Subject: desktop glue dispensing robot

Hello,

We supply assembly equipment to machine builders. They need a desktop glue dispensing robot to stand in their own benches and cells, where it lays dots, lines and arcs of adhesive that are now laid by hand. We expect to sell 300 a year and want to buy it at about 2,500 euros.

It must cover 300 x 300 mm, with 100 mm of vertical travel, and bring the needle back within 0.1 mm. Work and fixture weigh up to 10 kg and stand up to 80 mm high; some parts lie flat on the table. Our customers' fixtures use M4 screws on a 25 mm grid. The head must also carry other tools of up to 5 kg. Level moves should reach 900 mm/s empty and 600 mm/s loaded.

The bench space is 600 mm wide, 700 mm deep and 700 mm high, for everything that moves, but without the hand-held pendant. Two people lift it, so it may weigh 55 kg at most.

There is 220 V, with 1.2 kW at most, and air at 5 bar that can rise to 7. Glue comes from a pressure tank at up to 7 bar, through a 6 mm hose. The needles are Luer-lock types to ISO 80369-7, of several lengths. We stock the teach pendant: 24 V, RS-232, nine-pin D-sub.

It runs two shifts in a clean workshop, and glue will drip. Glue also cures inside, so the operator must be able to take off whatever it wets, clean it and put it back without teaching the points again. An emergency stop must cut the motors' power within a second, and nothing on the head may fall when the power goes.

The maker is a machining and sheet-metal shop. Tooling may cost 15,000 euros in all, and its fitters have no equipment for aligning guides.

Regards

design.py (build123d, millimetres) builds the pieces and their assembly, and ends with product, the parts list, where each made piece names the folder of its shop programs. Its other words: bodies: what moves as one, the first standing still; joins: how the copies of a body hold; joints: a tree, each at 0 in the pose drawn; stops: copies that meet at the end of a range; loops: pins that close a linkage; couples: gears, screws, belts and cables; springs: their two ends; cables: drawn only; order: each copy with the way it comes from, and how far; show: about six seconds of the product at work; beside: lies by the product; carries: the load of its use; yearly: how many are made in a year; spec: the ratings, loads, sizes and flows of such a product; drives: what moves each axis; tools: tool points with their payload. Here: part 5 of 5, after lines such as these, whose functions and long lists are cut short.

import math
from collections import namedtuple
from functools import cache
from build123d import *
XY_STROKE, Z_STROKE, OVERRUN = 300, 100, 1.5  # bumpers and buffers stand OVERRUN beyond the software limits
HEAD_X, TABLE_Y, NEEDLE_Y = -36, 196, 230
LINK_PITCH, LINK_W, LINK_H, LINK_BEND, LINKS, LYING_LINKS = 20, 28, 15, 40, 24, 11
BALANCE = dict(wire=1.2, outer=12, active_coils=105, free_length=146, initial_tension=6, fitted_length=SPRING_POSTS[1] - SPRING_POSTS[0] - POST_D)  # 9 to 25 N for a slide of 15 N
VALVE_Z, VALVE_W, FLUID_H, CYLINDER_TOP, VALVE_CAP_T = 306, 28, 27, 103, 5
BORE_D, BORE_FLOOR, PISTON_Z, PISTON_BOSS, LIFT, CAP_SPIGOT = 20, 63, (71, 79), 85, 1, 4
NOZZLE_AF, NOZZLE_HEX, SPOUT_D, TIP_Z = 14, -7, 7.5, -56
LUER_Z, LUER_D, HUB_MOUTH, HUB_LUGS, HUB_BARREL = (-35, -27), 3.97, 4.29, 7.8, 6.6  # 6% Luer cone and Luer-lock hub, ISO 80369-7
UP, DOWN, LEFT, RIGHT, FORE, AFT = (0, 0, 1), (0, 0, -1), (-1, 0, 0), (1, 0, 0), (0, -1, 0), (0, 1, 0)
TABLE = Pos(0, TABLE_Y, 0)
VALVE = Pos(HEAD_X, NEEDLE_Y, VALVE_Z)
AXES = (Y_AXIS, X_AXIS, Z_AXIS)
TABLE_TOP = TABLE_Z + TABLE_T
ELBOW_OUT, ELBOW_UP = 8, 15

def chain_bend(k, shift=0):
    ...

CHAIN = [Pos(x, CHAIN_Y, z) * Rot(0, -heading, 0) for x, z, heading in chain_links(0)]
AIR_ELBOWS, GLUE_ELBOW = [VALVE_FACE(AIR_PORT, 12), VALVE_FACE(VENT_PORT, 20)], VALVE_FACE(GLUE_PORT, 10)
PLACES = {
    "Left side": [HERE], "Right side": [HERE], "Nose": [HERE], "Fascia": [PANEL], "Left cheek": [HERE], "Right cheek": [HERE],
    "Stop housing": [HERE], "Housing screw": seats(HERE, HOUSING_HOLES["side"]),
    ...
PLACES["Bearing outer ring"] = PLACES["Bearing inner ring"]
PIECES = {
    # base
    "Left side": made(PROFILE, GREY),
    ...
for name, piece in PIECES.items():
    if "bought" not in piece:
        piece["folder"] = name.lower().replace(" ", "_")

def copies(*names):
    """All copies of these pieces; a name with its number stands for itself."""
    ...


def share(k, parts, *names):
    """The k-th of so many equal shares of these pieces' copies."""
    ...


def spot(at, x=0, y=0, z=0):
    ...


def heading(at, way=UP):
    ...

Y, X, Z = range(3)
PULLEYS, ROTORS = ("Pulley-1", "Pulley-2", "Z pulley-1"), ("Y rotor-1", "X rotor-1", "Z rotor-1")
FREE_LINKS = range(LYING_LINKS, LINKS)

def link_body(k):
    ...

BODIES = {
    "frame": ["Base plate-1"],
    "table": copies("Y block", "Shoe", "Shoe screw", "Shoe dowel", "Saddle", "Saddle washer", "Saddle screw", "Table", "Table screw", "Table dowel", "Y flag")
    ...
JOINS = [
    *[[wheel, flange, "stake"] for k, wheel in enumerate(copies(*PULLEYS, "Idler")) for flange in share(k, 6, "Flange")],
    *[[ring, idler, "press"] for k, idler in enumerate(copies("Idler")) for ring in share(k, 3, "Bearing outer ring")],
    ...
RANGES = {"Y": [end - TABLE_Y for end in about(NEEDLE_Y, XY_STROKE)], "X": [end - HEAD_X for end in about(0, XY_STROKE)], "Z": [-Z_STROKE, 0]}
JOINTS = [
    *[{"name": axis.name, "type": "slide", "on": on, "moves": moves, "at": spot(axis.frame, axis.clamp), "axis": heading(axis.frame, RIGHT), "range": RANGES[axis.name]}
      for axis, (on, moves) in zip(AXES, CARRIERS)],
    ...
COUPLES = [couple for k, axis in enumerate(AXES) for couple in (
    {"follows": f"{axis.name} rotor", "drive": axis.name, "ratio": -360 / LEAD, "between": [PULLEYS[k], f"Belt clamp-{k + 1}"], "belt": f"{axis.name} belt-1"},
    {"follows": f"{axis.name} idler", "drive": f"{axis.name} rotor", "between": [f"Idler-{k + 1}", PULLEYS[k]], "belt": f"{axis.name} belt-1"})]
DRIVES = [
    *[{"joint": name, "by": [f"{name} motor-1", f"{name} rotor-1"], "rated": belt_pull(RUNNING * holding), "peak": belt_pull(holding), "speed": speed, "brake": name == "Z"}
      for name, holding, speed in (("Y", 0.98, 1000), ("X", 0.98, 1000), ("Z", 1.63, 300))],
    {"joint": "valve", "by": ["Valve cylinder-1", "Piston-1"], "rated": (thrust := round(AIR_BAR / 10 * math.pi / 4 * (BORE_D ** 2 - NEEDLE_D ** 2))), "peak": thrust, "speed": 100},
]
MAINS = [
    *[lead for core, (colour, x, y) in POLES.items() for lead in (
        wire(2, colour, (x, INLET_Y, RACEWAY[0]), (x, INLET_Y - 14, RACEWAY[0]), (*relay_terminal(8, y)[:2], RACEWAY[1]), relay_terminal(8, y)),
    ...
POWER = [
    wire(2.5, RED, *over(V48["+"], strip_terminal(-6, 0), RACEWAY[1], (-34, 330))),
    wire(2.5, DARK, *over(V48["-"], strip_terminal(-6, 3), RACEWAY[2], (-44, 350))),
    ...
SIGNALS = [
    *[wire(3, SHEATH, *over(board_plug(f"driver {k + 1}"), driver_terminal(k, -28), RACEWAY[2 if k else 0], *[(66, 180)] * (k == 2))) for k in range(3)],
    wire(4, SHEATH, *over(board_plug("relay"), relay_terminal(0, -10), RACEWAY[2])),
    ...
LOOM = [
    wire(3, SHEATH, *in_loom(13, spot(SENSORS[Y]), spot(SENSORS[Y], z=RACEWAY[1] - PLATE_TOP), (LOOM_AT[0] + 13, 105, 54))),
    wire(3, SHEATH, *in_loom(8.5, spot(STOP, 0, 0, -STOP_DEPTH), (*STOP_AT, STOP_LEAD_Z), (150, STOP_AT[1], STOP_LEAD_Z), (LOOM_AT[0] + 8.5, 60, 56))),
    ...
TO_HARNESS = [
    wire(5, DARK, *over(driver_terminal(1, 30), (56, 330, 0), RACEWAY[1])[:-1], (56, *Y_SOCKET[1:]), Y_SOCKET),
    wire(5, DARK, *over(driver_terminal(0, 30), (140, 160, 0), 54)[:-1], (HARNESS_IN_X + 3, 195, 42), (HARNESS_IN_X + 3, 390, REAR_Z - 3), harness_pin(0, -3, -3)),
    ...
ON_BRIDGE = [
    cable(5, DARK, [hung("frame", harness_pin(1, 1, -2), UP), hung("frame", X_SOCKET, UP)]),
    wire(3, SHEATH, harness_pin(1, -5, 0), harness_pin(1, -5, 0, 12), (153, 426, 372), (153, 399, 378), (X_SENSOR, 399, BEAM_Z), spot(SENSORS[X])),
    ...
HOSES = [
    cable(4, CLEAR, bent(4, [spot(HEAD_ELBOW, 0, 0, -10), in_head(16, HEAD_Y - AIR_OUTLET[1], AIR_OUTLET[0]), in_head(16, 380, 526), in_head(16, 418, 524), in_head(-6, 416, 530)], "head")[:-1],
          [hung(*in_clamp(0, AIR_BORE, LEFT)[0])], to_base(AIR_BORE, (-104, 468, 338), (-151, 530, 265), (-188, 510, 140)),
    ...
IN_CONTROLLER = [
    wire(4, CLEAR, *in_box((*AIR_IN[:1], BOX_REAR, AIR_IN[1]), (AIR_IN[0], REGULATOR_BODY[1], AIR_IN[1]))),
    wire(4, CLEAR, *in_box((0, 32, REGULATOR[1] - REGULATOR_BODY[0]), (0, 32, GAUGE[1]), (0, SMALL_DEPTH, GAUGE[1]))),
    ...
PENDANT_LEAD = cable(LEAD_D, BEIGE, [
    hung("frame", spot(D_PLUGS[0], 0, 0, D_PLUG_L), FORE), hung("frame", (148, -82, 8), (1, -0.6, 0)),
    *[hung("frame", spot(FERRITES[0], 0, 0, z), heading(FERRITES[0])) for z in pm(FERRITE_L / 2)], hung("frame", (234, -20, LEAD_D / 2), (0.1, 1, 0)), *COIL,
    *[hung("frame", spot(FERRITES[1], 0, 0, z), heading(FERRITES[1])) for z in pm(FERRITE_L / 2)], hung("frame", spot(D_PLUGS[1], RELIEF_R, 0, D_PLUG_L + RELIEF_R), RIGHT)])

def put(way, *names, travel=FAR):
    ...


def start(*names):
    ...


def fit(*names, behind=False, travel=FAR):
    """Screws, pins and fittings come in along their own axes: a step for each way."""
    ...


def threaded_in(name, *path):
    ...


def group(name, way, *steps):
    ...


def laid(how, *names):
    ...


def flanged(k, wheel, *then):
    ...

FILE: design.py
def belt_drive(k):
    axis = AXES[k]
    out, back, name = heading(axis.frame), heading(axis.frame, DOWN), axis.name
    rings = list(zip(share(k, 3, "Bearing outer ring"), share(k, 3, "Bearing inner ring")))
    pulley = [*group(f"{name} pulley", out, *flanged(k, PULLEYS[k])), *fit(*share(k, 3, "Set screw"))]
    drive = [*group(f"{name} drive", back, start(f"{name} motor", ROTORS[k]), *pulley), *fit(*share(k, 3, "Motor screw"))]
    idler = [*group(f"{name} idler", out, *flanged(3 + k, f"Idler-{k + 1}", *[put(out, *pair) for pair in rings]), *fit(f"Axle sleeve-{k + 1}", behind=True)), *fit(f"Axle-{k + 1}")]
    if k == Y:
        wheels = [*fit("Motor plate"), *fit("Motor plate screw"), *drive, *idler]
    else:
        front, rear = share(k - 1, 2, "Axle washer")
        way_out = [(0, 8, 0), (-80, 0, 0) if k == X else (0, 0, -80)]  # through the beam's open end, or under the carriage
        wheels = [*drive, *fit(front), *idler, threaded_in(rear, *way_out), threaded_in(f"Axle nut-{k}", *way_out)]
    return [
        *wheels, *laid("wound", f"{name} belt"),  # it is endless: it is looped round the idler before the axle goes in, and tensioned in the slots
        *group(f"{name} clamp", out, start(f"Belt clamp-{k + 1}"), *fit(f"Clamp dowel-{k + 1}")),
        *fit(f"Lead bush-{k + 1}"), *fit(f"Home switch-{k + 1}"), *fit(*share(k, 3, "Switch screw")),
    ]


def side_frame(k, side):
    inward = (RIGHT, LEFT)[k]
    return group(f"{side} frame", (LEFT, RIGHT)[k], start(f"{side} upright"), put(inward, *share(k, 2, "Upright dowel")), put(UP, f"Beam dowel-{k + 1}"),
                 put(inward, f"{side} side"), *fit(*share(k, 2, "Upright screw")))


BASE_STEPS = [
    start("Base plate"), *side_frame(0, "Left"), *side_frame(1, "Right"), *fit("Plate dowel"), *fit("Base plate screw", "Bond screw", "Loom clip"),
    *fit("Y rail"), *fit("Y rail screw"), put(FORE, "Y block"), *fit("Riser"), *fit("Riser washer"), *fit("Riser screw"), *belt_drive(Y),
    *fit("Shoe"), *fit("Shoe screw"), *fit("Shoe dowel"), *fit("Y flag"), *fit(*share(Y, 3, "Flag screw")),
    *[step for k in range(4) for step in group(f"stop {k + 1}", UP, start(f"Stop block-{k + 1}"), *fit(f"Bumper-{k + 1}"))], *fit("Stop block screw", "Deck post"),
    *group("nose", FORE, start("Nose"), *fit("Fascia"), *fit("Button", "Pendant socket"), *fit("Button nut", behind=True), *fit("Jack post")),
    *fit("Nose screw"), put(LEFT, "Left cheek"), put(RIGHT, "Right cheek"), *fit("Cheek screw"),
    *fit("Lead bush-4"), *group("stop button", RIGHT, start("Stop housing"), *fit("Stop button"), *fit("Stop nut", behind=True)), *fit("Housing screw"),
    *group("deck", UP, start("Deck"), *fit("Deck nut"), *fit("End block"), *fit("End block screw")), *fit("Deck screw", "Deck post screw"),
    *fit("Saddle"), *fit("Saddle washer"), *fit("Saddle screw", *share(Y, 3, "Clamp screw")), *fit("Y cover"), *fit("Y cover screw"), *fit("Table dowel"), *fit("Table"), *fit("Table screw"),
    *group("floor", DOWN, start("Floor"), put(DOWN, "Standoff", "Floor stud", "Earth stud-1"),
           *fit("Earth nut-1", "Motor supply", "Logic supply", "Stepper driver", "Relay", "Terminal strip", "Loom socket", "Motion board"),
           *fit("Bond nut", "Supply screw", "Logic supply screw", "Stud nut", "Board screw")),
    *fit("Floor screw"), put(DOWN, "Foot"), *fit("Foot screw"), threaded_in("Loom plug", (0, 0, 10), (0, 80, 0)),
    *group("rear panel", AFT, start("Rear panel"), *fit("Inlet nut", "Hose clamp nut-2"), put(AFT, "Earth stud-2"), *fit("Earth nut-2", "Mains inlet", "Harness socket-1", "Signal socket-1", "Guard socket"),
           *fit("Fan", "Harness nut-1", "Panel nut-8", "Panel nut-10", behind=True), *fit("Inlet screw", "Fan screw"), *fit("Fan nut")),
    *fit("Rear screw", "Rear deck screw"),
]
BRIDGE_STEPS = [
    put(UP, "Beam"), *fit("Beam screw", "Grommet"), put(AFT, "Left gusset", "Right gusset"), *fit("Gusset screw", travel=120),
    *fit("X rail"), *fit("X rail screw"), put(LEFT, "X block"), *belt_drive(X),
    *group("carriage", FORE, start("Carriage"), put(AFT, "Flag-1"), *fit(*share(X, 3, "Flag screw"))), *fit("Carriage screw", *share(X, 3, "Clamp screw")),
    *[step for k, way in enumerate((LEFT, RIGHT)) for step in group(f"beam cap {k + 1}", way, start(f"Beam cap-{k + 1}"), *fit(*share(2 + k, 4, "Bumper")))],
    *fit("Beam cap screw"), *fit("Beam cover"), *fit("Beam cover screw"),
    *group("hood", AFT, start("Motor hood"), *fit("Harness socket-2"), threaded_in("Harness nut-2", (0, 0, 20), (0, -80, 0))), *fit("Hood screw"),
]
VALVE_STEPS = group(
    "valve", FORE, start("Fluid body"), *fit("Needle seal-1"), *fit("Guide bush"),
    *group("cylinder", UP, start("Valve cylinder"), *fit("Needle seal-2"), *fit("Gland")), *fit("Tie screw"),
    *group("nozzle", DOWN, start("Nozzle"), *fit("Nozzle seal")),
    *group("piston", UP, start("Valve needle"), *fit("Piston"), *fit("Piston seal")), *fit("Closing spring"), *fit("Valve cap"), *fit("Valve cap screw"),
    *group("stroke screw", UP, start("Stroke screw"), *fit("Lock nut", behind=True)), *fit("Air elbow", "Glue elbow", "Tag screw"), put(AFT, "Valve bracket"), *fit("Body screw"))
HEAD_STEPS = [
    *group("back plate", FORE, start("Back plate"), *group("spacer", AFT, start("Head spacer"), *fit("Spacer dowel")), *fit("Spacer screw"),
           *fit("Z rail"), *fit("Z rail screw"), put(UP, "Z block")), *fit("Lip screw", travel=150),
    put(AFT, "Chain bracket"), *fit("Chain bracket screw"), *fit("Chain end"), *fit("Chain screw"), *laid("opened", "Chain link"),  # the chain comes snapped together, with its cables tied to both end links
    *belt_drive(Z), *fit("Stop sleeve", "Spring post-1"), *fit("Buffer"), *fit("Buffer screw"),
    *group("slide", FORE, start("Slide"), put(AFT, "Flag-2", "Spring post-2"), *fit(*share(Z, 3, "Flag screw"))), *fit("Slide screw", *share(Z, 3, "Clamp screw")),
    put(LEFT, "Balance spring"), put(FORE, "Z cover"), *fit("Head elbow"), threaded_in("Panel nut-9", (-12, 0, 0), (0, 150, 0)),
    *group("Z cap", AFT, start("Z cap"), *fit("Hose clamp nut-1")), *fit("Z cover screw"), *fit("Hose clamp"), *fit("Hose clamp screw"),
    {"group": "tool plate", "steps": [start("Tool plate"), *fit("Tool dowel")]}, put(DOWN, "@tool plate", travel=100), *fit("Tool plate screw", travel=100),
    *VALVE_STEPS, *fit("Bracket screw"), put(DOWN, "Needle hub", "Cannula", travel=30), put(DOWN, "Luer nut", travel=45),
]
CONTROLLER_STEPS = [
    *group("controller", LEFT, start("Controller case"), *fit("Shot button", "Lamp", "Power rocker", "Mode rocker", "Signal socket-3", "Gauge"),
           *fit(*copies("Panel nut")[1:4], "Regulator", "Timer", behind=True), *fit("Regulator nut", "Panel nut-1"), *fit("Timer dial"), put(AFT, "Solenoid valve"), *fit("Unit screw"),
           put(DOWN, "Controller lid-1"), put(UP, "Controller lid-2"), *fit(*share(0, 3, "Case screw")), *fit("Hose clip")),
    *fit("Hanger screw"), threaded_in("Stay", (0, -90, 0), (-200, 0, 0)), *fit("Stay screw"),
    *group("controller back", LEFT, start("Controller back"), *fit("Bulkhead", "Signal socket-2"), *fit(*copies("Panel nut")[4:7], behind=True)), *fit(*copies("Case screw")[4:]), *fit("Angled plug", "Signal plug", "Pendant plug-1"), put(DOWN, "Straight plug", travel=30),
    put(UP, "Ferrite"), put(UP, "Pendant", "Pendant display", "Pendant keys", "Pendant overlay"), put(DOWN, "Pendant plug-2", "Bend relief", travel=15),
]


def carried(x, **others):
    """A short step of the head, with the chain rolling after it."""
    return {"move": {"X": round(x, 1), **others, **{link_body(k): round(chain_bend(k, round(x, 1)) - chain_bend(k), 3) for k in FREE_LINKS}}, "seconds": 0.06, "steady": True}


def bead(radius=80, steps=48):
    """The needle lays a ring on the work."""
    angles = [2 * math.pi * (step + 1) / steps for step in range(steps)]
    return [carried(radius * (1 - math.cos(angle)), Y=round(NEEDLE_Y - TABLE_Y + radius * math.sin(angle), 1)) for angle in angles]


def traverse(*ends, stride=10):
    """The head runs from each of these places to the next."""
    return [{**carried(a + (b - a) * (step + 1) / steps), "seconds": 0.03} for a, b in zip(ends, ends[1:]) for steps in [math.ceil(abs(b - a) / stride)] for step in range(steps)]


product = {
    "name": "Desktop glue dispensing robot",
    "yearly": 300,
    "pieces": PIECES,
    "bodies": BODIES,
    "joins": JOINS,
    "joints": JOINTS,
    "stops": [{"joint": "valve", "at": 0, "between": ["Valve needle-1", "Nozzle-1"]}, {"joint": "valve", "at": LIFT, "between": ["Piston-1", "Stroke screw-1"]}],
    "loops": [{"between": [link_body(LINKS - 1), "head"], "at": spot(CHAIN[-1]), "axis": AFT}],
    "couples": COUPLES,
    "drives": DRIVES,
    "tools": [{"on": "Cannula-1", "at": spot(VALVE, z=TIP_Z), "payload_kg": 5}, {"on": "Table-1", "at": spot(TABLE, z=TABLE_TOP), "payload_kg": 10}],
    "springs": [{"copy": "Balance spring-1", "from": ["slide", spot(PLACES["Balance spring"][0])], "to": ["head", spot(PLACES["Balance spring"][0], z=BALANCE["fitted_length"])]},
                {"copy": "Closing spring-1", "from": ["needle", spot(VALVE, z=PISTON_Z[1])], "to": ["slide", spot(VALVE, z=CYLINDER_TOP - CAP_SPIGOT)]}],
    # Mains: 220 V, rated 1.2 kW (the supplies give 400 W); the inlet has the switch and a 6.3 A fuse in the live core.
    # L and N go straight to the Logic supply, and through two of the relay's contacts to the Motor supply, whose own limiter takes the inrush.
    # PE has the floor's stud under a nut of its own, and goes on from a second nut to both supplies, the base plate and the rear panel.
    # 48 V, 7.3 A (Motor supply): through the terminal strip to the three drivers, on 1.5 mm2; the board measures it at the plug "48 V".
    # A red link joins the strip's two front poles to make the plus rail, and a black one its two rear poles to make the minus rail.
    # 24 V, 2.2 A (Logic supply): the motion board, fused at 1.5 A, which makes 5 V and 3.3 V and feeds fan, home switches, pendant, relay coil, brake and dispensing controller.
    # Motors, 3 A a phase, on 4 x 0.75 mm2: Y from driver 2, inside the base; X from driver 3 and Z from driver 1, through the 14-core harness, Z on through the chain.
    # The board's plugs differ in series or pin count wherever their pins differ, so that no lead fits where it would do harm.
    # Each driver gets step, direction and enable from its plug. The motors run open loop, with no encoder.
    # Z brake, 0.17 A: from the plug "brake", on two more cores of the Z motor's cable. It holds 209 N without power, where slide and rated tool weigh 64 N;
    # the board releases it only while the 48 V stand and the drivers are enabled.
    # Home switches, 3 cores each: to the plugs Y home, X home and Z home; the last two share their supply cores in the harness.
    # Stop button, 2 x 2 cores: to the plug "stop". Its first contact feeds the relay's coil and, through the relay's third contact, the brake and the dispensing controller:
    # at a stop the brake closes and the valve springs shut at once, and both stay so until RESET. The board reads the second contact, ramps X and Y down and takes away enable;
    # a capacitor lets the relay drop within 0.5 s whatever the board does. RESET works only if the relay's NC contact shows that it has dropped.
    # Guards' switches, 2 x 2 cores: from the Guard socket to the plug "guard". On the board each pair stands in series with one contact of the stop button,
    # so that an open guard acts as the button does, and the relay can't pull in while nothing is plugged in.
    # Buttons, 2 cores each: to the plug "buttons". Fan, 2 cores: to the plug "fan". Pendant: 24 V and RS-232 from the plug "pendant".
    # Stop button, buttons, pendant and Y home switch reach the board through the loom's plug. That plug, the Y motor's and the base plate's earth lead are joined
    # through the rear opening when the floor is in; the rear panel lies behind it meanwhile, on leads whose 100 mm of slack aren't drawn
    # Dispensing controller: 24 V and the trigger from the plug "dispenser"; its timer switches the solenoid valve, whose air lifts the needle.
    "cables": MAINS + POWER + SIGNALS + LOOM + TO_HARNESS + ON_BRIDGE + HOSES + IN_CONTROLLER + [PENDANT_LEAD],
    "order": BASE_STEPS + BRIDGE_STEPS + HEAD_STEPS + CONTROLLER_STEPS,
    "show": [{"move": {"Y": NEEDLE_Y - TABLE_Y, "Z": -Z_STROKE}, "seconds": 0.9}, {"move": {"valve": LIFT}, "seconds": 0.2}, *bead(),
             {"move": {"valve": 0}, "seconds": 0.2}, {"move": {"Y": RANGES["Y"][0], "Z": 0}, "seconds": 0.8}, *traverse(0, *RANGES["X"][::-1])],
    "beside": copies("Pendant", "Pendant display", "Pendant keys", "Pendant overlay", "Pendant plug-2", "Bend relief"),
    "carries": [{"on": ["Table-1"], "newtons": 98}],
    "spec": {
        "size": [None, None, 600], "grams": 50000, "volts": 220, "watts": 1200,
        "loads": [{"on": "Tool plate-1", "newtons": 49, "way": DOWN}, {"in": "Valve cylinder-1", "bar": 7}, {"in": "Fluid body-1", "bar": 7}],
        "flows": [{"of": "glue", "bar": 7, "in": spot(GLUE_ELBOW, 0, 15, ELBOW_OUT + 0.5), "out": spot(VALVE, z=LUER_Z[0] + 1), "open": {"valve": LIFT}, "shut": {"valve": 0}, "bore": 0.5}],
    },
}
